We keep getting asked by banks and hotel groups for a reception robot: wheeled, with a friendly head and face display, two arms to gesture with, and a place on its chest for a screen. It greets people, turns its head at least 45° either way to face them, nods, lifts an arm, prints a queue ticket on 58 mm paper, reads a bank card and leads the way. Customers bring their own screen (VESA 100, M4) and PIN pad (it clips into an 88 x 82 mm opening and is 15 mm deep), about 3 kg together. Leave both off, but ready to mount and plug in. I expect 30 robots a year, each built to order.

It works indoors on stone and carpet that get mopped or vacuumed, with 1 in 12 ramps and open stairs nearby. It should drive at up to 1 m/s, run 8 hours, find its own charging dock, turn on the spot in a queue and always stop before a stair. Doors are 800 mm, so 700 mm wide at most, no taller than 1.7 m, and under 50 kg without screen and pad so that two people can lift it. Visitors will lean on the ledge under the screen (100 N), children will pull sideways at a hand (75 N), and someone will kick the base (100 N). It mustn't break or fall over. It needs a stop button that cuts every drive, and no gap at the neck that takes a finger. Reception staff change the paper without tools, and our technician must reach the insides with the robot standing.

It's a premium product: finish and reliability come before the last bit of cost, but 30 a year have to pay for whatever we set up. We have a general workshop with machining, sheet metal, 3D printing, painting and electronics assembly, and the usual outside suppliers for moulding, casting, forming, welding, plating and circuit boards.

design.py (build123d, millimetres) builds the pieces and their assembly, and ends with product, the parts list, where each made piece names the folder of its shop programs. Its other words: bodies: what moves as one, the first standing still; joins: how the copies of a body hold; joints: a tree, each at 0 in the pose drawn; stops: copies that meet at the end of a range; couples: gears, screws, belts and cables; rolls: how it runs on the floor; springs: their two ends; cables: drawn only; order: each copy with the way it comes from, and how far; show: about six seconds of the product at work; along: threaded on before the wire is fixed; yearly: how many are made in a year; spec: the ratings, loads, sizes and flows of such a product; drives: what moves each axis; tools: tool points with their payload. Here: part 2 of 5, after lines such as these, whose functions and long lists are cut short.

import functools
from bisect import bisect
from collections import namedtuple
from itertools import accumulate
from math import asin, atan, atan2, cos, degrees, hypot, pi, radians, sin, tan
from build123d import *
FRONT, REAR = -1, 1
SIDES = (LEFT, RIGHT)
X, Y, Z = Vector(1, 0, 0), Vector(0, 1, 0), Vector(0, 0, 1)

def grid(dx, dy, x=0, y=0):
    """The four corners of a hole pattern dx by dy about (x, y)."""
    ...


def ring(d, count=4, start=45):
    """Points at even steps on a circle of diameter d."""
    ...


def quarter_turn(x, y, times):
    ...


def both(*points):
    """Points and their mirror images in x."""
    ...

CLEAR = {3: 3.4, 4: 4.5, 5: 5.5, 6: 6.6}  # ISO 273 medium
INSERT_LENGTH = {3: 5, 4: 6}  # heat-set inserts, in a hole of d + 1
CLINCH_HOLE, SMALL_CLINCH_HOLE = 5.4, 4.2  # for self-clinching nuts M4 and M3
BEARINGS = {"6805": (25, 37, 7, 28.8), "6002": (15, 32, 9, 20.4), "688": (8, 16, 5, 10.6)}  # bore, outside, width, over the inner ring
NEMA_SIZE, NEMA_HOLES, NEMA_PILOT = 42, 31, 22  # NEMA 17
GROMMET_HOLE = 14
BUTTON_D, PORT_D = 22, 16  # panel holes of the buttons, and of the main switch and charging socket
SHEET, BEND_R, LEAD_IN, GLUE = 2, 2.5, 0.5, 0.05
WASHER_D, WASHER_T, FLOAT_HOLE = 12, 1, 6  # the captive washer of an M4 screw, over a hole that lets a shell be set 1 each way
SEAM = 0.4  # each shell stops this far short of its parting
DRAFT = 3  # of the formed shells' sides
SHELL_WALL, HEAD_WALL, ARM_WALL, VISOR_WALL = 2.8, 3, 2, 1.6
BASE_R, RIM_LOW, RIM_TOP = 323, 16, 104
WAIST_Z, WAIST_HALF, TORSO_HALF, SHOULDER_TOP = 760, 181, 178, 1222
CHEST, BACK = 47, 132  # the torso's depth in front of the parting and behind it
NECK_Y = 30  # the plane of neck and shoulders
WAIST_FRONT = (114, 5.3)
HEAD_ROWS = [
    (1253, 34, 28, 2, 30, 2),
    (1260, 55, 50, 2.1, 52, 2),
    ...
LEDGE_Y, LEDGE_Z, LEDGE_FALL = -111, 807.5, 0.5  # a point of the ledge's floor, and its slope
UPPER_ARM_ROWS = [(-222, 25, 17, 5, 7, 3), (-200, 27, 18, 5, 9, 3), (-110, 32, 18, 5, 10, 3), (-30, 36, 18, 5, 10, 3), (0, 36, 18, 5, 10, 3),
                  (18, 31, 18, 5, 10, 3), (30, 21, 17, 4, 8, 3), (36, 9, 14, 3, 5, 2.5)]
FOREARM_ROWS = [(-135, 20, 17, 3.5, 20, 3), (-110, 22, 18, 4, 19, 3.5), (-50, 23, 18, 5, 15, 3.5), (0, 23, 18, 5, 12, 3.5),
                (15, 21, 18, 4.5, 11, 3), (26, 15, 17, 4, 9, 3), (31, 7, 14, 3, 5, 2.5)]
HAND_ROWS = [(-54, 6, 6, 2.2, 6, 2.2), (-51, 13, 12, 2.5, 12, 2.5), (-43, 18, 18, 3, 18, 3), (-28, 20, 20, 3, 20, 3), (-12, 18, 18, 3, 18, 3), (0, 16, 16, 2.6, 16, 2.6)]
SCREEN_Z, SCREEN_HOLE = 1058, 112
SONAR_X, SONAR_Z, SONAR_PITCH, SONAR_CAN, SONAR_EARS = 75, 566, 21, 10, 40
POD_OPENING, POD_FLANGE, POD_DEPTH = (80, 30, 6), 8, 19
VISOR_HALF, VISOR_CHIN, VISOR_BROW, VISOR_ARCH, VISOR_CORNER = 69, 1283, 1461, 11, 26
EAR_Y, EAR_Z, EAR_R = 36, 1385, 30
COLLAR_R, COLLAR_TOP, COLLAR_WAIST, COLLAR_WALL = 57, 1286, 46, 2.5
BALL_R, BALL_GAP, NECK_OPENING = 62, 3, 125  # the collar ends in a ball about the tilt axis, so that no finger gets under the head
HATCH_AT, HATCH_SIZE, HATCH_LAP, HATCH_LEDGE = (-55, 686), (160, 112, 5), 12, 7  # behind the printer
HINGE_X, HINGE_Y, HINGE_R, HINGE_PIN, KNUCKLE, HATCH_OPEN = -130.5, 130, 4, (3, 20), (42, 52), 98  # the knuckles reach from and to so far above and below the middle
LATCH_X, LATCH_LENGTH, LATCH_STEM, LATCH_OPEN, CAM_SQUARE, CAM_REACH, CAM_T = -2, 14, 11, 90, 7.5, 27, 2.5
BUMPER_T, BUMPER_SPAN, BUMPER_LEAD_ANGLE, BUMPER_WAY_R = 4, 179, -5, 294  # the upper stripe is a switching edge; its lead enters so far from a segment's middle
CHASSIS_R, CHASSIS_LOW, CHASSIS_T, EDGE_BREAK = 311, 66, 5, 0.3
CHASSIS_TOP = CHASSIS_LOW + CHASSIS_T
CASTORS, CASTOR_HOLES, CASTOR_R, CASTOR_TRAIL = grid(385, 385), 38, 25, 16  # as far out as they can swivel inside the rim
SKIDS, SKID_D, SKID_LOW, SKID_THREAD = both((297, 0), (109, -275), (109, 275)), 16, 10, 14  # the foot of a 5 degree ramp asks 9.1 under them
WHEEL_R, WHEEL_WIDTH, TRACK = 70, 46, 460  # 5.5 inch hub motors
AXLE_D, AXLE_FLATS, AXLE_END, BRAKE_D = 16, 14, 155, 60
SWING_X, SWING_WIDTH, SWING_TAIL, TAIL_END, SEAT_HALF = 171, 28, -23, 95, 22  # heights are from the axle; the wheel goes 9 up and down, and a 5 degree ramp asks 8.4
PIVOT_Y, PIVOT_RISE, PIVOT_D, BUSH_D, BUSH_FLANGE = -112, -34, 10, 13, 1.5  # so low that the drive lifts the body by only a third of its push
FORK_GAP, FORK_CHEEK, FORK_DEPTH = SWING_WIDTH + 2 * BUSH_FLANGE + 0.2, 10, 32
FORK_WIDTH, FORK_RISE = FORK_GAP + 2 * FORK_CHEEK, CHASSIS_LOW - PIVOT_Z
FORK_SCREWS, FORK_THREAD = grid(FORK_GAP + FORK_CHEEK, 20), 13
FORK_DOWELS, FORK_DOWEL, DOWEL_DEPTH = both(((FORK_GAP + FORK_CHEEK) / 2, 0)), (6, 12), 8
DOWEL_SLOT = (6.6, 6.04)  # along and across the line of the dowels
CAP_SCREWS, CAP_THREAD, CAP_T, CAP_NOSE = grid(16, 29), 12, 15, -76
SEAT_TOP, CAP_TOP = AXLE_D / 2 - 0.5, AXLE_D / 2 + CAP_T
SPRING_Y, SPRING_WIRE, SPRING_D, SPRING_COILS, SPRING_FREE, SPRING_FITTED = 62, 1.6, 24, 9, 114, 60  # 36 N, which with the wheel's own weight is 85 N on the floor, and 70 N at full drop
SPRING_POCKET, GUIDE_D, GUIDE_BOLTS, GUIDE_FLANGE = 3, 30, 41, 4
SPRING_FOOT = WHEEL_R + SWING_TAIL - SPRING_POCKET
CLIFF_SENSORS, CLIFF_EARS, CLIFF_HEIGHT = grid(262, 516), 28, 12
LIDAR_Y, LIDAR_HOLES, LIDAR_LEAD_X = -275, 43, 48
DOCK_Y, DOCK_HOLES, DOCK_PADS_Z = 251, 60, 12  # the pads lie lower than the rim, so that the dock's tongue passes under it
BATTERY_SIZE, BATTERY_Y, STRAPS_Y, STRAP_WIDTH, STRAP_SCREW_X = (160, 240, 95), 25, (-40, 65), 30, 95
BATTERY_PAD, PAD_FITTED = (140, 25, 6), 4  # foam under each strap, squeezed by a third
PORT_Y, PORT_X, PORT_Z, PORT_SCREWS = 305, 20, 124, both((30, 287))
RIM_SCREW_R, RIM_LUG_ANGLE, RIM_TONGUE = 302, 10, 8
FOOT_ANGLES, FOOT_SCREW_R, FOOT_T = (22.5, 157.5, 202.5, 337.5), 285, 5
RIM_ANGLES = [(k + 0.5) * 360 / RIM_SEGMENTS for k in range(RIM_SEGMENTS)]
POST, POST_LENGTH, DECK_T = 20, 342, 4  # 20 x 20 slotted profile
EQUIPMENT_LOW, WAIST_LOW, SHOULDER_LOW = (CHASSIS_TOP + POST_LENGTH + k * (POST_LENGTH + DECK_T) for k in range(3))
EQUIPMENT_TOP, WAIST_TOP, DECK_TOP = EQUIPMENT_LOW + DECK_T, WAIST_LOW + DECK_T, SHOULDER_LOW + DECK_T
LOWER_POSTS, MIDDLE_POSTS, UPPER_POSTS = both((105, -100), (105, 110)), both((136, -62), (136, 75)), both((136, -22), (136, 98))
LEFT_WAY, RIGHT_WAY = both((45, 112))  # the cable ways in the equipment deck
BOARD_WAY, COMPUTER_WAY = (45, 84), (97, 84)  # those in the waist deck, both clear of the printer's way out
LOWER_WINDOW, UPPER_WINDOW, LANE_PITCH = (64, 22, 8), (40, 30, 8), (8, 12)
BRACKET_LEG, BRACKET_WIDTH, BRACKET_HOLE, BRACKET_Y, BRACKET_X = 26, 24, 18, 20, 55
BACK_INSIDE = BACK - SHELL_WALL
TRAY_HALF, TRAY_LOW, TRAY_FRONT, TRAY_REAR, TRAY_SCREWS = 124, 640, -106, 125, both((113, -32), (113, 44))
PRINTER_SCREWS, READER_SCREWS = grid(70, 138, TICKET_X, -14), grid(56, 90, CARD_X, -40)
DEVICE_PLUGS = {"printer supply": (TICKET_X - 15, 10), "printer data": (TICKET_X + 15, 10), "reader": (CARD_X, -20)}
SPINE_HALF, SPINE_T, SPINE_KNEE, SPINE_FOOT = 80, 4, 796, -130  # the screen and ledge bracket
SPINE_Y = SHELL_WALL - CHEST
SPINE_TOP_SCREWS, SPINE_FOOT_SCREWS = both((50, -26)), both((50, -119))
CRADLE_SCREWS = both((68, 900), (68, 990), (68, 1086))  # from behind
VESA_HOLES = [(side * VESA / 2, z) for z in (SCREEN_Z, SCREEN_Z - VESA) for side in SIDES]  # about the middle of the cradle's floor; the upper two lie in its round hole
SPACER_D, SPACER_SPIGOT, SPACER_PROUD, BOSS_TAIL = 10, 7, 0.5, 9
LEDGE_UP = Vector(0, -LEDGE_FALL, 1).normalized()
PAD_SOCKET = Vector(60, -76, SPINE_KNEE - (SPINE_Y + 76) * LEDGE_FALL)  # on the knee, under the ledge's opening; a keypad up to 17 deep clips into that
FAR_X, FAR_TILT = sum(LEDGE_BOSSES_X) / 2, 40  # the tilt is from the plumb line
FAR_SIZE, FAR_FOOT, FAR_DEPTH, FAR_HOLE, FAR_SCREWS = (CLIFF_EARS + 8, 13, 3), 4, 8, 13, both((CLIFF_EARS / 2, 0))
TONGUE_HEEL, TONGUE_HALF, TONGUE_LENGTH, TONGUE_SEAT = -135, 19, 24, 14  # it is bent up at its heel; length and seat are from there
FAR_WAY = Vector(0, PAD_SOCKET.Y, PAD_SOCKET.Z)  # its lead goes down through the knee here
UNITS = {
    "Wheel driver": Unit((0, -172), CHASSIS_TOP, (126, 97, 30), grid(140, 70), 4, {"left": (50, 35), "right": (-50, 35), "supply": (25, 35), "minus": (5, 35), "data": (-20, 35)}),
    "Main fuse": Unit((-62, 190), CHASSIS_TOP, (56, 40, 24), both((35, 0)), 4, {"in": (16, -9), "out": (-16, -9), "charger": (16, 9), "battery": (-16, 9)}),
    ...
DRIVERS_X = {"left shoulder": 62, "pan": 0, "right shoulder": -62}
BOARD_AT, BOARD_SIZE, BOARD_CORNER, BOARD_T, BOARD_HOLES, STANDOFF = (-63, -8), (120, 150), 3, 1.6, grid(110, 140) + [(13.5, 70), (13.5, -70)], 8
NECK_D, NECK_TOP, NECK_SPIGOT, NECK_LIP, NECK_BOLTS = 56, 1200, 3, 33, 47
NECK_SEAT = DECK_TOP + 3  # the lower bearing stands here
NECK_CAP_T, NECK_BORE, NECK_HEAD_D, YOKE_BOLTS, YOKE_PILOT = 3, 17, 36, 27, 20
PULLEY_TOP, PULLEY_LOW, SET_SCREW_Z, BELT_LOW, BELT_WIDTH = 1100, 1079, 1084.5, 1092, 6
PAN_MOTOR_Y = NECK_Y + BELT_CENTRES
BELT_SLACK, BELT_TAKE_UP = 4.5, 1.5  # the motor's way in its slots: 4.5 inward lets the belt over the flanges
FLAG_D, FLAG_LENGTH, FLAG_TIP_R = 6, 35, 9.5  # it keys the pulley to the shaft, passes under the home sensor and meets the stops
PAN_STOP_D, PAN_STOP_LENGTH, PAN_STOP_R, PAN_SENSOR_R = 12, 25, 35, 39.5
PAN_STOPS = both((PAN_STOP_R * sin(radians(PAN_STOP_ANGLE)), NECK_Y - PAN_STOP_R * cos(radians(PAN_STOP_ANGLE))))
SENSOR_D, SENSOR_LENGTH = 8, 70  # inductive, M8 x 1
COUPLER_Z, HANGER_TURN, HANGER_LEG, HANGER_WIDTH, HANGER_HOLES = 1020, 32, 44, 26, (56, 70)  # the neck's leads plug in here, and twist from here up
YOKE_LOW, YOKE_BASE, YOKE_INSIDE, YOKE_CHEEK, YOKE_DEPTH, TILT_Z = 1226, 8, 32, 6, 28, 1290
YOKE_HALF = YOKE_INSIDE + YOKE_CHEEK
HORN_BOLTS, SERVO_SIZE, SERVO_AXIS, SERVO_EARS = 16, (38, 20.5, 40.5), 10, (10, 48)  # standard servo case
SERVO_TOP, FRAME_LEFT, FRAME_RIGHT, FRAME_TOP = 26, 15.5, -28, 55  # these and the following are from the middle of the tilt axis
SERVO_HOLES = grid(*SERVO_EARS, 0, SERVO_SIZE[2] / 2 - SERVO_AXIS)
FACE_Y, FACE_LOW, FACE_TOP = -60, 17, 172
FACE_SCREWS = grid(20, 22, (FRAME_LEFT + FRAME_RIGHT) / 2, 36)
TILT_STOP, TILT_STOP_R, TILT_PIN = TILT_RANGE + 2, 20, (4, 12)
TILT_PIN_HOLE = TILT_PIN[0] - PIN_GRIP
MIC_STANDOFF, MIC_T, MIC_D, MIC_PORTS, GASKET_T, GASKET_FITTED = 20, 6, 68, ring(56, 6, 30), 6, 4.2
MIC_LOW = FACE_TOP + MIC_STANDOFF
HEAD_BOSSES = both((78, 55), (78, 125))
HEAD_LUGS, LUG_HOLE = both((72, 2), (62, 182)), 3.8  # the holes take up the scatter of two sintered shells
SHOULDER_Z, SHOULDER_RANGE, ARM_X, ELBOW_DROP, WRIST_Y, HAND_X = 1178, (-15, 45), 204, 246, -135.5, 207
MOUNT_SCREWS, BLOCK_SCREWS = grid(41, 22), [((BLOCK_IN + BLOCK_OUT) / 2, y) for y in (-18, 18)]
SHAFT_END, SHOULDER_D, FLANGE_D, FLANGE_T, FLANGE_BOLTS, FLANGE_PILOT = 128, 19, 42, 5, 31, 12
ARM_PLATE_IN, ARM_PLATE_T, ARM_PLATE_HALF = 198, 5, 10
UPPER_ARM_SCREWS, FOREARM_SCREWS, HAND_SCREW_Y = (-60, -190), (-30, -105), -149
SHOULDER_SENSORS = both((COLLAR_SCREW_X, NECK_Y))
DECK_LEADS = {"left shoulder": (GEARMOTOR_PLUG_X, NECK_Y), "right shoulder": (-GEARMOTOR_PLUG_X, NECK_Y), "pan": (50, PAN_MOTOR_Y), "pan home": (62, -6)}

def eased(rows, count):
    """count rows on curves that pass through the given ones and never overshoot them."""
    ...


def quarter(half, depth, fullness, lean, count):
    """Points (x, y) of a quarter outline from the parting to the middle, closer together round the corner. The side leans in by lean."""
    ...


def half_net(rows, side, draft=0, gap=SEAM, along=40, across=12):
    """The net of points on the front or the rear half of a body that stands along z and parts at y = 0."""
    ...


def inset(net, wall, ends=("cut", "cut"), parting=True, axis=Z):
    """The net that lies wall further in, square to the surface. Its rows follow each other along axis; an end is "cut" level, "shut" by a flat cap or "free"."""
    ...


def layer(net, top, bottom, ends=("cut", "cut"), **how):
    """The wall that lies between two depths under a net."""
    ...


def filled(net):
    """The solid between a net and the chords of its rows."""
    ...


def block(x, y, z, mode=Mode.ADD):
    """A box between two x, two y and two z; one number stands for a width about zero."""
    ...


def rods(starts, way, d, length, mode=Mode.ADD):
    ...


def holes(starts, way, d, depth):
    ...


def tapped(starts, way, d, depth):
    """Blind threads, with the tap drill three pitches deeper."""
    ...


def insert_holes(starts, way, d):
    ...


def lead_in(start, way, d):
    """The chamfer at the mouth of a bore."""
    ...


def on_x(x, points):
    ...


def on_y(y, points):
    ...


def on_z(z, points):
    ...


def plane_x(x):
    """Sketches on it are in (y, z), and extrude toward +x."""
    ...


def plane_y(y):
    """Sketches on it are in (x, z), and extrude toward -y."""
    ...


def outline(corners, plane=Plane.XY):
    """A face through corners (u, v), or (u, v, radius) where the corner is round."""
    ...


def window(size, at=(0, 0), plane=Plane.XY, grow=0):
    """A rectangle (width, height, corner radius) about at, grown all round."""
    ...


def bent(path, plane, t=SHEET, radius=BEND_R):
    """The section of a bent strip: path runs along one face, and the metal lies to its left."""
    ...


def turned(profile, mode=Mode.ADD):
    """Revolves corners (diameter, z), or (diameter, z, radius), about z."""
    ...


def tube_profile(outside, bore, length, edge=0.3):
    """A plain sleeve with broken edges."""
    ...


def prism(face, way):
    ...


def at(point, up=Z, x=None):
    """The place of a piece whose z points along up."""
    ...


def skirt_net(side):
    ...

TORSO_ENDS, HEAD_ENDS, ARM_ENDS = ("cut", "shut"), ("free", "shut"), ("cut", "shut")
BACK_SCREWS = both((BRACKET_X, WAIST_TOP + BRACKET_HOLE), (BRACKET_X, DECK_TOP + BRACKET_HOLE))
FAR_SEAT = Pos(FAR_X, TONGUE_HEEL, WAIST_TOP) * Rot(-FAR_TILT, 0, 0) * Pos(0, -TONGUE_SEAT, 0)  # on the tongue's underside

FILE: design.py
def make_side_pod():
    """The dark recess in the skirt's side, about +x and the sonar's middle. Its flange is bonded to the front skirt."""
    w, h = POD_OPENING[0] / 2 + POD_FLANGE, POD_OPENING[1] / 2 + POD_FLANGE
    wall = [(x - WAIST_HALF - SHELL_WALL - GLUE, y) for x, y in quarter(WAIST_HALF, *WAIST_FRONT, tan(radians(DRAFT)), 40) if y < w]
    with BuildPart() as pod:
        with BuildSketch(Plane.XY.offset(-h)):
            with BuildLine():
                Spline(*wall)
                Spline(*[(x, -y) for x, y in wall])
                Polyline(wall[-1], (-9, wall[-1][1]), (-9, -wall[-1][1]), (wall[-1][0], -wall[-1][1]))
            make_face()
        extrude(amount=2 * h)
        extrude(window(POD_OPENING, plane=plane_x(-POD_DEPTH), grow=-0.4), POD_DEPTH - 2.4)
        extrude(window(POD_OPENING, plane=plane_x(7 - POD_DEPTH), grow=-2.4), POD_DEPTH, mode=Mode.SUBTRACT)
        holes(on_x(-POD_DEPTH, both((SONAR_PITCH / 2, 0))), X, SONAR_CAN + 0.4, POD_DEPTH)
        holes(on_x(-POD_DEPTH, both((SONAR_EARS / 2, 0))), X, 4, INSERT_LENGTH[3] + 0.5)
    return pod.part


def hatch_layer(top, bottom, grow):
    """What lies between two depths under the rear skirt's skin, inside the hatch's outline."""
    return layer(skirt_net(REAR), top, bottom) & prism(window(HATCH_SIZE, HATCH_AT, plane_y(100), grow), Y * 50)


def knuckle_zone(way, near, far):
    return HATCH_AT[1] + way * near, HATCH_AT[1] + way * far


def make_hatch_frame():
    """Bonded inside the rear skirt, as the hinge pins are in its knuckles. The horns on these stop the open hatch, and the latch's cam goes behind its keeper"""
    edge = HATCH_AT[0] + HATCH_SIZE[0] / 2 - HATCH_LEDGE
    with BuildPart() as frame:
        add(hatch_layer(SHELL_WALL + GLUE, SHELL_WALL + 4, HATCH_LAP))
        extrude(window((*(v - 2 * HATCH_LEDGE for v in HATCH_SIZE[:2]), 4), HATCH_AT, Plane.XZ), -BASE_R, mode=Mode.SUBTRACT)
        keeper = [(BACK - LATCH_LENGTH - 0.1, -7), (BACK - LATCH_LENGTH - 0.1, 7), (BACK_INSIDE - 2, 24), (BACK_INSIDE - 2, -24)]
        extrude(outline([(y, HATCH_AT[1] + z) for y, z in keeper], plane_x(edge)), 12)
        for way in (1, -1):
            zone = knuckle_zone(way, *KNUCKLE)
            rods([(HINGE_X, HINGE_Y, zone[0])], Z * way, 2 * HINGE_R, KNUCKLE[1] - KNUCKLE[0])
            block((HINGE_X - HINGE_R, HINGE_X + 2), (HINGE_Y - 9, HINGE_Y), zone)
            block((HINGE_X - HINGE_R, HINGE_X), (HINGE_Y, HINGE_Y + 7), zone)
            holes([(HINGE_X, HINGE_Y, zone[0])], Z * way, HINGE_PIN[0] + 2 * GLUE, KNUCKLE[1] - KNUCKLE[0])
    return frame.part


def make_hatch():
    """A door, flush with the skirt, through which the printer is drawn out. Its slots let warm air out"""
    barrel = KNUCKLE[0] - 0.3
    with BuildPart() as hatch:
        add(hatch_layer(0, SHELL_WALL, -0.6))
        block((-BASE_R, HINGE_X + 2), (0, BASE_R), knuckle_zone(1, -100, 100), Mode.SUBTRACT)
        rods([(HINGE_X, HINGE_Y, HATCH_AT[1] - barrel)], Z, 2 * HINGE_R, 2 * barrel)
        block((HINGE_X + 2, HINGE_X + HINGE_R + 1), (HINGE_Y - 4, HINGE_Y), knuckle_zone(1, -barrel, barrel))
        for way in (1, -1):
            block((-BASE_R, HINGE_X + HINGE_R + 0.5), (0, BASE_R), knuckle_zone(way, barrel, 100), Mode.SUBTRACT)
            holes([(HINGE_X, HINGE_Y, HATCH_AT[1] + way * barrel)], -Z * way, HINGE_PIN[0] + 0.3, 12)
        holes([(LATCH_X, 0, HATCH_AT[1])], Y, PORT_D + 0.3, BASE_R)
        with BuildSketch(Plane.XZ):
            with Locations((HATCH_AT[0] - 15, HATCH_AT[1])):
                with GridLocations(48, 12, 2, 7):
                    SlotOverall(40, 4)
        extrude(amount=-BASE_R, mode=Mode.SUBTRACT)
    return hatch.part


COLLAR_LOW = NECK_TOP + NECK_CAP_T


def make_collar():
    """The neck: a cup on the bearing cap, and a ball on which the head nods."""
    wide, slim, wall = 2 * COLLAR_R, 2 * COLLAR_WAIST, 2 * COLLAR_WALL
    with BuildPart() as collar:
        turned([(0, COLLAR_LOW), (wide, COLLAR_LOW, 4), (wide, 1232, 10), (slim, 1241, 8), (slim, COLLAR_TOP), (0, COLLAR_TOP)])
        with Locations((0, 0, TILT_Z)):
            Sphere(BALL_R)
            Sphere(BALL_R - COLLAR_WALL, mode=Mode.SUBTRACT)
        turned([(0, COLLAR_LOW + 3), (wide - wall, COLLAR_LOW + 3, 2), (wide - wall, 1230.8, 7.5), (slim - wall, 1239.8, 10.5), (slim - wall, COLLAR_TOP), (0, COLLAR_TOP)], Mode.SUBTRACT)
        block(3 * BALL_R, 3 * BALL_R, (COLLAR_TOP, TILT_Z + 2 * BALL_R), Mode.SUBTRACT)
        block(3 * BALL_R, HORN_BOLTS + 4, (COLLAR_TOP - 6, COLLAR_TOP), Mode.SUBTRACT)  # for the driver, at the tilt axis's screws
        holes([(0, 0, COLLAR_LOW)], Z, NECK_HEAD_D + 2, 3)
        holes(on_z(COLLAR_LOW, ring(NECK_BOLTS)), Z, CLEAR[3], 3)
        holes(on_z(COLLAR_LOW, ring(NECK_BOLTS, 2, 0)), Z, 6.5, 3)  # over the cap's screws
    return collar.part


def visor_prism(grow=0):
    """The visor's outline, drawn out toward the front: round below, arched above."""
    half, middle, brow = VISOR_HALF + grow, VISOR_CHIN + VISOR_HALF, VISOR_BROW + grow
    edges = [Edge.make_line((-half, middle), (-half, brow)), Edge.make_three_point_arc((-half, brow), (0, brow + VISOR_ARCH), (half, brow)),
             Edge.make_line((half, brow), (half, middle)), Edge.make_three_point_arc((half, middle), (0, middle - half), (-half, middle))]
    face = Face(Wire(edges))
    return prism(plane_y(-20) * face.fillet_2d(VISOR_CORNER + grow, face.vertices().sort_by(Axis.Y)[-2:]), -Y * 100)


def head_points(points, y):
    """Points (x, z) from the tilt axis, in the head shells' coordinates."""
    return [(x, y, TILT_Z + z) for x, z in points]


def head_shell(side, pillars):
    """Half of the head, with the pillars that stand in it cut off half way through its wall."""
    net = half_net(HEAD_ROWS, side)
    room = filled(inset(half_net(HEAD_ROWS, side, gap=0), HEAD_WALL / 2, HEAD_ENDS))
    add(layer(net, 0, HEAD_WALL, HEAD_ENDS))
    seat = TILT_Z + MIC_LOW + MIC_T + GASKET_FITTED  # the microphones' gasket bears on a flat under the crown
    flat = Solid.revolve(outline([(0, seat), (MIC_D / 2 + 2, seat), (MIC_D / 2 + 2, seat + 2.2), (0, HEAD_ROWS[-1][0] - HEAD_WALL / 2)], Plane.XZ), 360, Axis.Z)
    add(flat & Solid.make_box(200, 100, 20, Plane((-100, side * (50 + SEAM + 0.2) - 50, seat))))
    add([solid for part in pillars for solid in (part & room).solids()])
    holes([(0, 0, 1240)], Z, NECK_OPENING, 45)
    with Locations((0, 0, TILT_Z)):
        Sphere(BALL_R + BALL_GAP, rotation=(0, 0, -90 * side), mode=Mode.SUBTRACT)
    holes(on_z(1480, MIC_PORTS), Z, 2.5, 30)
    return net


def pillar(start, way, d):
    return Solid.make_cylinder(d / 2, 120, Plane(Vector(start), z_dir=way))


def make_head_front():
    bosses, lugs = head_points(HEAD_BOSSES, FACE_Y), head_points(HEAD_LUGS, -0.01)
    with BuildPart() as shell:
        net = head_shell(FRONT, [pillar(p, -Y, 9) for p in bosses + lugs])
        add(layer(net, -1, VISOR_WALL + GLUE, HEAD_ENDS) & visor_prism(0.3), mode=Mode.SUBTRACT)  # the visor's rebate
        add(visor_prism(-5), mode=Mode.SUBTRACT)
        insert_holes(bosses + lugs, -Y, 3)
    return shell.part


def make_head_rear():
    with BuildPart() as shell:
        head_shell(REAR, [pillar(p, Y, 10.5) for p in head_points(HEAD_LUGS, 0.01)])
        holes(head_points(HEAD_LUGS, 0), Y, LUG_HOLE, 4)
        holes(head_points(HEAD_LUGS, 4), Y, 6.5, 120)
    return shell.part


def make_visor():
    with BuildPart() as visor:
        add(layer(half_net(HEAD_ROWS, FRONT), 0, VISOR_WALL, HEAD_ENDS))
        add(visor_prism(), mode=Mode.INTERSECT)
    return visor.part


@functools.cache
def make_left_ear():
    """A drop that runs up along the head's seam, with a raised ring on it."""
    net = half_net(HEAD_ROWS, REAR)
    with BuildSketch(plane_x(50)) as drop:
        with Locations((EAR_Y, EAR_Z)):
            Circle(EAR_R + 2)
        with Locations((10, EAR_Z + 74)):
            Circle(6)
        make_hull()
    around = prism(window((110, 190, 5), (56, EAR_Z + 20), plane_x(45)), X * 80) - Solid.make_cylinder(EAR_R - 3, 90, Plane((40, EAR_Y, EAR_Z), z_dir=X))
    with BuildPart() as ear:
        add(layer(net, -6, -GLUE, HEAD_ENDS) & prism(drop.sketch.face(), X * 70))
        add(layer(net, -8, -2, HEAD_ENDS) & around, mode=Mode.SUBTRACT)
        holes([(0, EAR_Y, EAR_Z)], X, EAR_R, 130)
    return ear.part


def make_right_ear():
    with BuildPart() as ear:
        add(make_left_ear())
        mirror(about=Plane.YZ, mode=Mode.REPLACE)
    return ear.part


# The arm's shells stand along z and part at y = 0, with the inner shell toward -y. Left and right arm share them.
PLATE_INNER, PLATE_OUTER = ARM_PLATE_IN - ARM_X, ARM_PLATE_IN + ARM_PLATE_T - ARM_X


def limb_shell(rows, side, screws):
    """One half of a limb, with a boss at each screw that reaches the arm plate."""
    face = PLATE_INNER if side == FRONT else PLATE_OUTER
    add(layer(half_net(rows, side, gap=0.2, along=24, across=8), 0, ARM_WALL, ARM_ENDS))
    for z in screws:
        row = min(eased(rows, 200), key=lambda r: abs(r[0] - z))
        wall = side * (row[2 if side == FRONT else 4] - ARM_WALL / 2)
        rods([(0, face, z)], Y * side, 10 if side == FRONT else 8, abs(wall - face))
    if side == FRONT:
        holes([(0, face, z) for z in screws], -Y, CLEAR[3], 3)
        holes([(0, face - 3, z) for z in screws], -Y, 6.2, 20)
    else:
        insert_holes([(0, face, z) for z in screws], Y, 3)


def make_upper_arm_shell():
    with BuildPart() as shell:
        limb_shell(UPPER_ARM_ROWS, FRONT, UPPER_ARM_SCREWS)
        holes([(0, 0, 0)], -Y, SHOULDER_D + 1, 30)
    return shell.part


def make_upper_arm_cover():
    with BuildPart() as cover:
        limb_shell(UPPER_ARM_ROWS, REAR, UPPER_ARM_SCREWS)
    return cover.part


def make_forearm_shell():
    with BuildPart() as shell:
        limb_shell(FOREARM_ROWS, FRONT, FOREARM_SCREWS)
        block(60, (PLATE_INNER - 0.3, 1), (-ARM_PLATE_HALF - 7, ARM_PLATE_HALF + 3), Mode.SUBTRACT)  # the arm plate passes here, above or below
    return shell.part


def make_forearm_cover():
    with BuildPart() as cover:
        limb_shell(FOREARM_ROWS, REAR, FOREARM_SCREWS)
    return cover.part


@functools.cache
def make_left_hand():
    """A closed fist from the wrist along -z, with its thumb toward +x and its back toward +y."""
    plate, screw = ARM_PLATE_IN - HAND_X, HAND_SCREW_Y - WRIST_Y
    front, rear = (half_net(HAND_ROWS, side, gap=0, along=16, across=6) for side in (FRONT, REAR))
    with BuildPart() as hand:
        add(Solid.make_loft([Wire([Edge.make_spline(a[:-1] + b[:-1], periodic=True)]) for a, b in zip(front, rear)]))
        with Locations(Location((16, -3, -28), (0, -8, 0))):
            add(Solid.revolve(outline([(0, -18), (7.5, -18, 7), (7.5, 16, 7), (0, 16)], Plane.XZ), 360, Axis.Z))  # thumb
        for x in (-9, 0, 9):
            block((x - 0.6, x + 0.6), 60, (-60, -37), Mode.SUBTRACT)  # between the fingers
        block(2 * ARM_PLATE_HALF + 0.4, (plate, plate + ARM_PLATE_T + 0.3), (screw - 9, 1), Mode.SUBTRACT)
        holes([(0, plate, screw)], -Y, CLEAR[3], 3)
        holes([(0, plate - 3, screw)], -Y, 6.2, 20)
    return hand.part


def make_right_hand():
    with BuildPart() as hand:
        add(make_left_hand())
        mirror(about=Plane.YZ, mode=Mode.REPLACE)
    return hand.part


# ================================================================ chassis and frame
def cut_holes(*patterns):
    """In a sketch: each pattern is a diameter and its points."""
    for d, points in patterns:
        with Locations(*points):
            Circle(d / 2, mode=Mode.SUBTRACT)


def unit_holes(name, x=0):
    unit = UNITS[name]
    return [(unit.at[0] + x + u, unit.at[1] + v) for u, v in unit.holes]


def about(centre, points):
    return [(centre[0] + u, centre[1] + v) for u, v in points]


CASTOR_SCREWS = [p for castor in CASTORS for p in grid(CASTOR_HOLES, CASTOR_HOLES, *castor)]
CHASSIS_FORK_SCREWS = [p for side in SIDES for p in about((side * SWING_X, PIVOT_Y), FORK_SCREWS)]
CHASSIS_DOWELS = [p for side in SIDES for p in about((side * SWING_X, PIVOT_Y), FORK_DOWELS)]
GUIDES = both((SWING_X, SPRING_Y))
GUIDE_SCREWS = [p for guide in GUIDES for p in about(guide, ring(GUIDE_BOLTS))]
CLIFF_SCREWS = [p for sensor in CLIFF_SENSORS for p in about(sensor, both((CLIFF_EARS / 2, 0)))]
BUMPER_LEADS = {"front": RIM_ANGLES[6] + BUMPER_LEAD_ANGLE, "rear": RIM_ANGLES[2] + BUMPER_LEAD_ANGLE}
BUMPER_WAYS = {name: ring(2 * BUMPER_WAY_R, 1, angle)[0] for name, angle in BUMPER_LEADS.items()}
CHASSIS_WAYS = [(LIDAR_LEAD_X, LIDAR_Y), *BUMPER_WAYS.values()]
STRAP_SCREWS = both(*[(STRAP_SCREW_X, y) for y in STRAPS_Y])
RIM_SCREWS = [ring(2 * RIM_SCREW_R, 1, a + way * RIM_LUG_ANGLE)[0] for a in RIM_ANGLES for way in SIDES]
FOOT_SCREWS = [ring(2 * FOOT_SCREW_R, 1, a)[0] for a in FOOT_ANGLES]
LIDAR_SCREWS, DOCK_SCREWS = grid(LIDAR_HOLES, LIDAR_HOLES, 0, LIDAR_Y), both((DOCK_HOLES / 2, DOCK_Y))
CHASSIS_UNITS = ("Wheel driver", "Main fuse", "Contactor")


def make_chassis_plate():
    """Steel, which keeps the weight low and holds its threads. The edges of its wheel wells, which hands and leads meet, are broken on both faces."""
    inner, outer, arm = TRACK / 2 - WHEEL_WIDTH / 2 - 4, TRACK / 2 + WHEEL_WIDTH / 2 + 5, SWING_X - SWING_WIDTH / 2 - 4
    lead, tyre = AXLE_END - 43, WHEEL_R + 8
    well = [(lead, 12, 8), (arm, 12, 4), (arm, 29, 6), (SWING_X + 11, 29, 2), (SWING_X + 15, 36, 2), (inner, 36, 4), (inner, tyre, 8), (outer, tyre, 8),
            (outer, -tyre, 8), (inner, -tyre, 8), (inner, -44, 4), (arm, -44, 6), (arm, -12, 4), (lead, -12, 8)]
    with BuildPart() as plate:
        with BuildSketch():
            Circle(CHASSIS_R)
            add([outline([(side * x, y, r) for x, y, r in well]) for side in SIDES], mode=Mode.SUBTRACT)
            add(window((34, 18, 6), (0, DOCK_Y)), mode=Mode.SUBTRACT)
            cut_holes((CLEAR[6], LOWER_POSTS + SKIDS), (FORK_DOWEL[0], CHASSIS_DOWELS), (CLEAR[5], CHASSIS_FORK_SCREWS), (5, CASTOR_SCREWS + STRAP_SCREWS), (CLEAR[4], RIM_SCREWS + DOCK_SCREWS),
                      (4, PORT_SCREWS + FOOT_SCREWS + GUIDE_SCREWS + [p for name in CHASSIS_UNITS for p in unit_holes(name)]), (3, LIDAR_SCREWS + CLIFF_SCREWS),
                      (GUIDE_D + 0.3, GUIDES), (GROMMET_HOLE, CHASSIS_WAYS + CLIFF_SENSORS))
        extrude(amount=CHASSIS_T)
    return plate.part


def make_swing_arm():
    """About the wheel's axle; it lies under the chassis. The slot in its seat takes the axle's flats, and the spring presses on its tail."""
    slot, boss, under = AXLE_FLATS / 2 + 0.025, 13, SWING_TAIL - 13
    top, low = PIVOT_RISE + boss, PIVOT_RISE - boss
    with BuildPart() as arm:
        extrude(outline([(PIVOT_Y - boss, low, 12), (PIVOT_Y + 14, low, 20), (PIVOT_Y + 50, under, 30), (TAIL_END, under, 6), (TAIL_END, SWING_TAIL, 0.5), (SEAT_HALF, SWING_TAIL, 8),
                         (SEAT_HALF, SEAT_TOP, 1), (slot, SEAT_TOP, 1), (slot, -AXLE_D / 2, 4.2), (-slot, -AXLE_D / 2, 4.2), (-slot, SEAT_TOP, 1), (-SEAT_HALF, SEAT_TOP, 1),
                         (-SEAT_HALF, top, 8), (PIVOT_Y - boss, top, 12)], plane_x(-SWING_WIDTH / 2)), SWING_WIDTH)
        holes([(-SWING_WIDTH / 2, PIVOT_Y, PIVOT_RISE)], X, BUSH_D, SWING_WIDTH)
        for side in SIDES:
            lead_in((side * SWING_WIDTH / 2, PIVOT_Y, PIVOT_RISE), -X * side, BUSH_D)
        tapped(on_z(SEAT_TOP, CAP_SCREWS), -Z, 5, CAP_THREAD)
        holes([(0, SPRING_Y, SWING_TAIL)], -Z, SPRING_D + 0.5, SPRING_POCKET)
    return arm.part


def make_axle_cap():
    """It stops 0.5 short of the arm, so that its screws squeeze the axle. Its nose lands on a buffer when the wheel drops."""
    low = CAP_TOP - CAP_T
    with BuildPart() as cap:
        extrude(outline([(CAP_NOSE, low, 0.5), (SEAT_HALF, low, 0.5), (SEAT_HALF, CAP_TOP, 2), (-SEAT_HALF, CAP_TOP, 20), (CAP_NOSE, low + 5, 2)], plane_x(-SWING_WIDTH / 2)), SWING_WIDTH)
        holes(on_z(CAP_TOP, CAP_SCREWS), -Z, CLEAR[5], CAP_T)
    return cap.part


def make_pivot_fork():
    """Its foot, z = 0, is doweled under the chassis: a hole sets its place and a slot its angle. The pin runs along x."""
    w, gap, rise = FORK_WIDTH / 2, FORK_GAP / 2, FORK_RISE
    with BuildPart() as fork:
        extrude(outline([(-w, 0, 0.5), (w, 0, 0.5), (w, rise + 13, 2), (gap, rise + 13, 1), (gap, 4, 4.5), (-gap, 4, 4.5), (-gap, rise + 13, 1), (-w, rise + 13, 2)], plane_y(FORK_DEPTH / 2)), FORK_DEPTH)
        holes([(-w, 0, rise)], X, PIVOT_D, FORK_WIDTH)
        tapped(on_z(0, FORK_SCREWS), Z, 5, FORK_THREAD)
        holes(on_z(0, FORK_DOWELS[:1]), Z, FORK_DOWEL[0], DOWEL_DEPTH)
        with Locations(*on_z(DOWEL_DEPTH, FORK_DOWELS[:1])):
            Cone(FORK_DOWEL[0] / 2, 0, 0.3 * FORK_DOWEL[0], align=(Align.CENTER, Align.CENTER, Align.MIN), mode=Mode.SUBTRACT)  # the drill's point
        with BuildSketch():
            with Locations(FORK_DOWELS[1]):
                SlotOverall(*DOWEL_SLOT)
        extrude(amount=DOWEL_DEPTH, mode=Mode.SUBTRACT)
    return fork.part


CLIP_GROOVE, CLIP_T = 8, 1  # DIN 6799 8
PIVOT_PIN = [(0, -3), (13, -3), (14, -2.5), (14, 0), (PIVOT_D - 0.04, 0), (PIVOT_D - 0.04, FORK_WIDTH + 0.1), (CLIP_GROOVE, FORK_WIDTH + 0.1), (CLIP_GROOVE, FORK_WIDTH + 0.15 + CLIP_T),
             (PIVOT_D - 0.04, FORK_WIDTH + 0.15 + CLIP_T), (PIVOT_D - 0.04, FORK_WIDTH + 3.2), (PIVOT_D - 1.6, FORK_WIDTH + 4), (0, FORK_WIDTH + 4)]


def make_pivot_pin():
    with BuildPart() as pin:
        turned(PIVOT_PIN)
    return pin.part


GUIDE_SEAT, GUIDE_BORE, SKID_LENGTH = SPRING_FOOT + SPRING_FITTED - CHASSIS_TOP, SPRING_D + 1, CHASSIS_LOW - SKID_LOW
SPRING_GUIDE = [(GUIDE_BORE + 1.5, -CHASSIS_T), (GUIDE_D - 1, -CHASSIS_T), (GUIDE_D, LEAD_IN - CHASSIS_T), (GUIDE_D, 0), (GUIDE_BOLTS + 11, 0), (GUIDE_BOLTS + 11, GUIDE_FLANGE), (GUIDE_D, GUIDE_FLANGE),
                (GUIDE_D, GUIDE_SEAT + 2), (GUIDE_D - 2, GUIDE_SEAT + 3), (18, GUIDE_SEAT + 3), (18, GUIDE_SEAT), (GUIDE_BORE, GUIDE_SEAT), (GUIDE_BORE, 0.75 - CHASSIS_T)]
SKID = [(0, 0), (SKID_D - 6, 0), (SKID_D, 3), (SKID_D, SKID_LENGTH - LEAD_IN), (SKID_D - 1, SKID_LENGTH), (0, SKID_LENGTH)]


def make_spring_guide():
    """A cup on the chassis, z = 0, which seats the spring and keeps it straight."""
    with BuildPart() as guide:
        turned(SPRING_GUIDE)
        holes(on_z(0, ring(GUIDE_BOLTS)), Z, CLEAR[4], GUIDE_FLANGE)
    return guide.part


def make_skid():
    """It hangs clear of the floor under the chassis's edge, and catches a robot that is shoved, before the rim does."""
    with BuildPart() as skid:
        turned(SKID)
        tapped([(0, 0, SKID_LENGTH)], -Z, 6, SKID_THREAD)
    return skid.part


def make_wheel_spring():
    with BuildPart() as spring:
        with BuildSketch():
            Circle(SPRING_D / 2)
            Circle(SPRING_D / 2 - SPRING_WIRE, mode=Mode.SUBTRACT)
        extrude(amount=SPRING_FITTED)
    return spring.part

def make_battery_tray():
    """Its ends are turned up; the straps hold the battery's sides."""
    end, half = BATTERY_SIZE[1] / 2 + BEND_R + SHEET, BATTERY_SIZE[0] / 2
    with BuildPart() as tray:
        extrude(bent([(-end, 30), (-end, 0), (end, 0), (end, 30)], plane_x(-half)), 2 * half)
        for y in STRAPS_Y:
            extrude(window((2 * STRAP_SCREW_X + 18, STRAP_WIDTH, 3), (0, y - BATTERY_Y)), SHEET)
        holes([(x, y - BATTERY_Y, 0) for x, y in STRAP_SCREWS], Z, CLEAR[5], SHEET)
    return tray.part


def make_battery_strap():
    side, top, end = BATTERY_SIZE[0] / 2 + BEND_R / 2 + 0.25, BATTERY_SIZE[2] + PAD_FITTED, STRAP_SCREW_X + 9
    with BuildPart() as strap:
        extrude(bent([(-end, 0), (-side, 0), (-side, top), (side, top), (side, 0), (end, 0)], plane_y(STRAP_WIDTH / 2)), STRAP_WIDTH)
        holes(both((STRAP_SCREW_X, 0, 0)), Z, CLEAR[5], SHEET)
    return strap.part


def make_port_bracket():
    """It holds main switch and charging socket behind their holes in the skirt. Its heel is the origin."""
    with BuildPart() as bracket:
        extrude(bent([(-28, 0), (0, 0), (0, PORT_Z - CHASSIS_TOP + 14)], plane_x(-40)), 80)
        holes([(x, y - PORT_Y, 0) for x, y in PORT_SCREWS], Z, CLEAR[4], SHEET)
        holes(both((PORT_X, 0, PORT_Z - CHASSIS_TOP)), -Y, PORT_D + 0.3, SHEET)
    return bracket.part


# The 20 x 20 profile with four slots of 6
POST_SLOT = [(POST / 2, -3.1, 0.4), (8.2, -3.1, 0.4), (8.2, -5.6, 0.4), (6.8, -5.6, 0.4), (4.6, -3.4, 0.4)]
POST_SIDE = [(POST / 2, -POST / 2, 1.5), *POST_SLOT, *((x, -y, r) for x, y, r in POST_SLOT[::-1])]
POST_SECTION = [(*quarter_turn(x, y, k), r) for k in range(4) for x, y, r in POST_SIDE]
POST_CORE, POST_THREAD = 5, 18


def make_post():
    with BuildPart() as post:
        extrude(outline(POST_SECTION), POST_LENGTH)
        holes([(0, 0, 0)], Z, POST_CORE, POST_LENGTH)
        holes([(0, 0, 0), (0, 0, POST_LENGTH - POST_THREAD)], Z, 6, POST_THREAD)
    return post.part


def deck(half, front, rear, front_r, rear_r):
    add(outline([(-half, front, front_r), (half, front, front_r), (half, rear, rear_r), (-half, rear, rear_r)]))


BOARD_SCREWS = about(BOARD_AT, BOARD_HOLES)


def make_equipment_deck():
    with BuildPart() as plate:
        with BuildSketch():
            deck(165, -114, 130, 45, 45)
            add([window(LOWER_WINDOW, p) for p in (LEFT_WAY, RIGHT_WAY)], mode=Mode.SUBTRACT)
            add(window((70, 70, 10), UNITS["Computer"].at), mode=Mode.SUBTRACT)
            add(window((80, 100, 10), BOARD_AT), mode=Mode.SUBTRACT)
            cut_holes((CLEAR[6], LOWER_POSTS + MIDDLE_POSTS), (4, unit_holes("Computer") + unit_holes("Converter")), (3, BOARD_SCREWS))
        extrude(amount=DECK_T)
    return plate.part


def side_bracket(side, end, z, up):
    """The place of a shell bracket on a drafted side wall, in front of the parting or behind it. Its foot lies on level z, and its upright points up or down."""
    inward = Vector(-side * cos(radians(DRAFT)), -end * sin(radians(DRAFT)), 0)
    wall = Vector(side * (TORSO_HALF - tan(radians(DRAFT)) * (BRACKET_Y - SEAM)), end * BRACKET_Y, z)
    return at(wall + inward * (SHELL_WALL + GLUE), Z * up, inward)


SKIRT_BRACKETS = [side_bracket(side, end, WAIST_LOW, -1) for end in (FRONT, REAR) for side in SIDES]
TORSO_BRACKETS = [side_bracket(side, FRONT, WAIST_TOP, 1) for side in SIDES]
BACK_BRACKETS = [at((x, BACK_INSIDE - GLUE, z - BRACKET_HOLE), Z, -Y) for x, z in BACK_SCREWS]
SKIRT_SCREWS = [tuple((place * Pos(BRACKET_HOLE, 0, 0)).position)[:2] for place in SKIRT_BRACKETS]
BACK_BRACKET_SCREWS = both((BRACKET_X, BACK_INSIDE - GLUE - BRACKET_HOLE))
DRIVER_SCREWS = [p for x in DRIVERS_X.values() for p in unit_holes("Stepper driver", x)]


def make_waist_deck():
    with BuildPart() as plate:
        with BuildSketch():
            deck(168, -132, 125, 62, 56)
            add([window(UPPER_WINDOW, p) for p in (BOARD_WAY, COMPUTER_WAY)], mode=Mode.SUBTRACT)
            add(window((200, 50, 12), (0, -72)), mode=Mode.SUBTRACT)
            cut_holes((CLEAR[6], MIDDLE_POSTS + UPPER_POSTS), (FLOAT_HOLE, SKIRT_SCREWS), (CLEAR[4], TRAY_SCREWS), (4, SPINE_FOOT_SCREWS + BACK_BRACKET_SCREWS + DRIVER_SCREWS))
        extrude(amount=DECK_T)
    return plate.part


NECK_SCREWS = about((0, NECK_Y), ring(NECK_BOLTS))
PAN_MOTOR_SCREWS = grid(NEMA_HOLES, NEMA_HOLES, 0, PAN_MOTOR_Y)
DECK_BLOCK_SCREWS = both(*[(x, NECK_Y + y) for x, y in BLOCK_SCREWS])
PAN_SENSOR = (0, NECK_Y - PAN_SENSOR_R)
HANGER_SCREWS = about((0, NECK_Y), [ring(2 * r, 1, HANGER_TURN)[0] for r in HANGER_HOLES])
NECK_PILOT = 36


def make_shoulder_deck():
    with BuildPart() as plate:
        with BuildSketch():
            deck(166, -39, 125, 22, 56)
            for width, points in ((CLEAR[3], PAN_MOTOR_SCREWS), (NEMA_PILOT + 0.4, [(0, PAN_MOTOR_Y)])):
                with Locations(*about((0, (BELT_TAKE_UP - BELT_SLACK) / 2), points)):
                    SlotCenterToCenter(BELT_SLACK + BELT_TAKE_UP, width, rotation=90, mode=Mode.SUBTRACT)
            cut_holes((CLEAR[6], UPPER_POSTS + PAN_STOPS), (CLEAR[5], DECK_BLOCK_SCREWS), (CLEAR[4], NECK_SCREWS + SPINE_TOP_SCREWS), (4, BACK_BRACKET_SCREWS + HANGER_SCREWS),
                      (SENSOR_D + 0.4, SHOULDER_SENSORS + [PAN_SENSOR]), (GROMMET_HOLE, list(DECK_LEADS.values())), (NECK_PILOT + 0.3, [(0, NECK_Y)]))
        extrude(amount=DECK_T)
    return plate.part


def make_shell_bracket():
    """Its heel is the origin, its foot points along +x. A clinch nut goes into whichever leg takes the screw."""
    with BuildPart() as bracket:
        extrude(bent([(0, BRACKET_LEG), (0, 0), (BRACKET_LEG, 0)], plane_y(BRACKET_WIDTH / 2)), BRACKET_WIDTH)
        holes([(BRACKET_HOLE, 0, 0)], Z, CLINCH_HOLE, SHEET)
        holes([(0, 0, BRACKET_HOLE)], X, CLINCH_HOLE, SHEET)
    return bracket.part


def sonar_holes(x, y, way):
    holes([(x, y, SONAR_Z - TRAY_LOW + k * SONAR_PITCH / 2) for k in (-1, 1)], way, SONAR_CAN + 0.4, SHEET)
    holes([(x, y, SONAR_Z - TRAY_LOW + k * SONAR_EARS / 2) for k in (-1, 1)], way, SMALL_CLINCH_HOLE, SHEET)


def make_device_tray():
    """It hangs under the waist deck with printer and card reader on it; two aprons carry the sonars. Its underside is z = 0."""
    top, edge, bend, apron = WAIST_LOW - TRAY_LOW, TRAY_HALF - BEND_R - SHEET, BEND_R + SHEET, SONAR_Z - TRAY_LOW - 28
    with BuildPart() as tray:
        extrude(outline([(-edge, TRAY_FRONT + bend, 12), (edge, TRAY_FRONT + bend, 12), (edge, 68, 8), (20, 68, 6), (20, 90), (-20, 90), (-20, 68, 6), (-edge, 68, 8)]), SHEET)
        extrude(bent([(20 - TRAY_HALF, top), (-TRAY_HALF, top), (-TRAY_HALF, 0), (TRAY_HALF, 0), (TRAY_HALF, top), (TRAY_HALF - 20, top)], plane_y(54)), 96)
        extrude(bent([(0, SHEET), (TRAY_FRONT, SHEET), (TRAY_FRONT, apron)], plane_x(-SONAR_X - 16)), 2 * SONAR_X + 32)
        extrude(bent([(TRAY_REAR, apron), (TRAY_REAR, SHEET), (80, SHEET)], plane_x(-20)), 40)
        for x in (-SONAR_X, SONAR_X):
            sonar_holes(x, TRAY_FRONT, Y)
        sonar_holes(0, TRAY_REAR, -Y)
        holes(on_z(0, PRINTER_SCREWS + READER_SCREWS), Z, CLEAR[4], SHEET)
        holes(on_z(0, DEVICE_PLUGS.values()), Z, 16, SHEET)
        holes(on_z(top, TRAY_SCREWS), -Z, CLINCH_HOLE, SHEET)
    return tray.part


def make_screen_bracket():
    """The spine behind the chest: it carries cradle and screen, its knee the ledge, and its tongue the far cliff sensor. Its origin is on its face, level with the waist deck."""
    top, knee = SHOULDER_LOW - WAIST_TOP, SPINE_KNEE - WAIST_TOP
    toe = -(knee - SPINE_T) / LEDGE_FALL
    seat = Plane(Pos(0, -SPINE_Y, -WAIST_TOP) * FAR_SEAT)
    tip = seat.from_local_coords((0, TONGUE_SEAT - TONGUE_LENGTH))
    with BuildPart() as bracket:
        extrude(bent([(26, top), (0, top), (0, knee), (toe, SPINE_T), (SPINE_FOOT - SPINE_Y, SPINE_T)], plane_x(-SPINE_HALF), SPINE_T, 4), 2 * SPINE_HALF)
        extrude(bent([(tip.Y, tip.Z), (TONGUE_HEEL - SPINE_Y, 0), (SPINE_FOOT - SPINE_Y, 0)], plane_x(FAR_X - TONGUE_HALF), SPINE_T, 4), 2 * TONGUE_HALF)
        fillet(bracket.edges().filter_by(Axis(tip, seat.z_dir)).sort_by_distance(tip)[:2], 3)
        fillet(bracket.edges().filter_by(Axis.Z).sort_by_distance(tip)[:2], 2)
        holes([seat.origin], seat.z_dir, FAR_HOLE, SPINE_T)
        holes([seat.from_local_coords(p) for p in FAR_SCREWS], seat.z_dir, 3, SPINE_T)
        holes([FAR_WAY - Vector(0, SPINE_Y, WAIST_TOP) + LEDGE_UP], -LEDGE_UP, GROMMET_HOLE, SPINE_T + 2)
        for d, points in ((CLEAR[4], CRADLE_SCREWS), (SPACER_SPIGOT, VESA_HOLES), (PORT_D + 0.3, [(0, SCREEN_Z)])):
            holes([(x, 0, z - WAIST_TOP) for x, z in points], Y, d, SPINE_T)
        holes([PAD_SOCKET - Vector(0, SPINE_Y, WAIST_TOP) + LEDGE_UP], -LEDGE_UP, PORT_D + 0.3, SPINE_T + 2)
        holes([(x, y - SPINE_Y, top) for x, y in SPINE_TOP_SCREWS], -Z, 4, SPINE_T)
        holes([(x, y - SPINE_Y, 0) for x, y in SPINE_FOOT_SCREWS], Z, CLEAR[4], SPINE_T)
    return bracket.part


def make_control_board():
    with BuildPart() as board:
        with BuildSketch():
            RectangleRounded(*BOARD_SIZE, BOARD_CORNER)
            cut_holes((3.2, BOARD_HOLES))
        extrude(amount=BOARD_T)
    return board.part


# ================================================================ neck
NECK_ID, NECK_OD, NECK_WIDTH, NECK_RING = BEARINGS["6805"]
NECK_HEIGHT, NECK_FLOOR = NECK_TOP - DECK_TOP, NECK_SEAT - DECK_TOP
NECK_HOUSING = [(NECK_LIP, -NECK_SPIGOT), (NECK_PILOT - 1, -NECK_SPIGOT), (NECK_PILOT, LEAD_IN - NECK_SPIGOT), (NECK_PILOT, 0), (NECK_D, 0), (NECK_D, NECK_HEIGHT - LEAD_IN),
                (NECK_D - 1, NECK_HEIGHT), (NECK_OD + 1, NECK_HEIGHT), (NECK_OD, NECK_HEIGHT - LEAD_IN), (NECK_OD, NECK_FLOOR), (NECK_LIP, NECK_FLOOR)]
NECK_SPACER = tube_profile(NECK_OD - 0.1, NECK_LIP, NECK_TOP - NECK_SEAT - 2 * NECK_WIDTH)
PULLEY_SPACER = tube_profile(NECK_RING - 0.3, NECK_ID + 0.1, NECK_SEAT - PULLEY_TOP)
SHAFT_LOW, SHAFT_HEAD = PULLEY_LOW - 1 - NECK_TOP, YOKE_LOW - NECK_TOP
NECK_SHAFT = [(NECK_BORE + 1, SHAFT_LOW), (NECK_ID - 1, SHAFT_LOW), (NECK_ID, SHAFT_LOW + LEAD_IN), (NECK_ID, 0), (NECK_RING - 0.8, 0), (NECK_RING - 0.8, 7), (NECK_HEAD_D, 7), (NECK_HEAD_D, SHAFT_HEAD),
              (YOKE_PILOT - 0.05, SHAFT_HEAD), (YOKE_PILOT - 0.05, SHAFT_HEAD + 2), (NECK_BORE, SHAFT_HEAD + 2), (NECK_BORE, SHAFT_LOW + LEAD_IN)]


def make_neck_housing():
    """It stands on z = 0. Both bearings go into one bore, from above."""
    with BuildPart() as housing:
        turned(NECK_HOUSING)
        tapped(on_z(0, ring(NECK_BOLTS)), Z, 4, 10)
        tapped(on_z(NECK_HEIGHT, ring(NECK_BOLTS) + ring(NECK_BOLTS, 2, 0)), -Z, 3, 8)
    return housing.part


def make_neck_spacer():
    with BuildPart() as spacer:
        turned(NECK_SPACER)
    return spacer.part


def make_pulley_spacer():
    with BuildPart() as spacer:
        turned(PULLEY_SPACER)
    return spacer.part


def make_neck_cap():
    with BuildPart() as cap:
        with BuildSketch():
            Circle(NECK_D / 2 + 1)
            cut_holes((NECK_LIP, [(0, 0)]), (CLEAR[3], ring(NECK_BOLTS) + ring(NECK_BOLTS, 2, 0)))
        extrude(amount=NECK_CAP_T)
    return cap.part


def make_neck_shaft():
    """Hollow for the head's leads. Its shoulder, z = 0, lies on the upper bearing."""
    with BuildPart() as shaft:
        turned(NECK_SHAFT)
        tapped(on_z(SHAFT_HEAD, ring(YOKE_BOLTS)), -Z, 3, 10)
        holes([(0, 0, SET_SCREW_Z - NECK_TOP)], -Y, FLAG_D + 0.1, NECK_ID)
    return shaft.part


def make_coupler_hanger():
    """It hangs under the shoulder deck, outside the belt, and holds the coupler on the neck's axis. Its underside is z = 0."""
    top = SHOULDER_LOW - COUPLER_Z + SHEET
    with BuildPart() as hanger:
        extrude(bent([(-16, 0), (HANGER_LEG + SHEET, 0), (HANGER_LEG + SHEET, top - SHEET), (HANGER_HOLES[-1] + 8, top - SHEET)], plane_y(HANGER_WIDTH / 2)), HANGER_WIDTH)
        holes([(0, 0, 0)], Z, PORT_D + 0.3, SHEET)
        holes([(r, 0, top) for r in HANGER_HOLES], -Z, CLEAR[4], SHEET)
    return hanger.part


IDLER_ID, IDLER_OD, IDLER_WIDTH, IDLER_RING = BEARINGS["688"]
IDLER_SEAT, IDLER_LIP, HORN_HOLE = IDLER_OD - 0.015, 13.5, 7


def make_yoke():
    """About the tilt axis: the servo's horn is screwed to the cheek at +x, and the idler bearing sits in the other."""
    low, top = YOKE_LOW - TILT_Z, 14
    with BuildPart() as yoke:
        extrude(outline([(-YOKE_HALF, low, 3), (YOKE_HALF, low, 3), (YOKE_HALF, top, 0.5), (YOKE_INSIDE, top, 0.5), (YOKE_INSIDE, low + YOKE_BASE, 6.5),
                         (-YOKE_INSIDE, low + YOKE_BASE, 6.5), (-YOKE_INSIDE, top, 0.5), (-YOKE_HALF, top, 0.5)], plane_y(YOKE_DEPTH / 2)), YOKE_DEPTH)
        holes([(0, 0, low)], Z, YOKE_PILOT, YOKE_BASE)
        holes(on_z(low, ring(YOKE_BOLTS)), Z, CLEAR[3], YOKE_BASE)
        holes(on_x(YOKE_INSIDE, ring(HORN_BOLTS)), X, CLEAR[3], YOKE_CHEEK)
        holes([(YOKE_INSIDE, 0, 0)], X, HORN_HOLE, YOKE_CHEEK)
        holes([(-YOKE_HALF, 0, 0)], X, IDLER_LIP, YOKE_CHEEK)
        holes([(-YOKE_HALF, 0, 0)], X, IDLER_SEAT, IDLER_WIDTH)
        lead_in((-YOKE_HALF, 0, 0), X, IDLER_SEAT)
        holes([(-YOKE_HALF, 0, -TILT_STOP_R)], X, TILT_PIN_HOLE, YOKE_CHEEK)
    return yoke.part


IDLER_LENGTH = YOKE_HALF + FRAME_RIGHT
IDLER_SLEEVE = [(CLEAR[4], -2), (IDLER_RING - 1, -2), (IDLER_RING - 0.4, -1.7), (IDLER_RING - 0.4, 0), (IDLER_ID, 0), (IDLER_ID, IDLER_LENGTH - 0.4), (IDLER_ID - 0.8, IDLER_LENGTH), (CLEAR[4], IDLER_LENGTH)]


def make_idler_sleeve():
    with BuildPart() as sleeve:
        turned(IDLER_SLEEVE)
    return sleeve.part


FRAME_WEB, FRAME_MIDDLE = FACE_Y + SHEET, (FRAME_LEFT + FRAME_RIGHT) / 2


def head_cheek(path, low, top):
    """An angle that reaches from the face plate's back to the tilt axis, which is x."""
    extrude(bent(path, Plane.XY.offset(-30)), 100)
    extrude(outline([(FRAME_WEB - 1, FACE_LOW), (-18, FACE_LOW, 4), (-18, low, 3), (18, low, 3), (18, top, 10), (-30, FRAME_TOP, 10), (FRAME_WEB - 1, FRAME_TOP)], plane_x(-40)), 80, mode=Mode.INTERSECT)
    holes(on_y(FRAME_WEB, FACE_SCREWS), Y, SMALL_CLINCH_HOLE, SHEET)


def make_servo_bracket():
    with BuildPart() as bracket:
        head_cheek([(FRAME_MIDDLE + 2, FRAME_WEB), (FRAME_LEFT, FRAME_WEB), (FRAME_LEFT, 20)], -20, 44)
        block((0, 20), SERVO_SIZE[1] + 0.5, (-SERVO_AXIS - 0.25, SERVO_SIZE[2] - SERVO_AXIS + 0.25), Mode.SUBTRACT)
        holes(on_x(0, SERVO_HOLES), X, CLEAR[3], 20)
    return bracket.part


def make_idler_bracket():
    """The flanks of its notch meet the yoke's pin, which stops the tilt."""
    flank = [(depth * tan(radians(TILT_STOP)) + TILT_PIN[0] / 2 / cos(radians(TILT_STOP)), -depth) for depth in (TILT_STOP_R - 4, TILT_STOP_R + 10)]
    with BuildPart() as bracket:
        head_cheek([(FRAME_RIGHT, 20), (FRAME_RIGHT, FRAME_WEB), (FRAME_MIDDLE - 2, FRAME_WEB)], -TILT_STOP_R - 5, 14)
        holes([(FRAME_RIGHT, 0, 0)], X, CLINCH_HOLE, SHEET)
        notch = [(*flank[0], 1.5), flank[1]]
        extrude(outline(notch + [(-y, *rest) for y, *rest in notch[::-1]], plane_x(FRAME_RIGHT)), SHEET, mode=Mode.SUBTRACT)
    return bracket.part
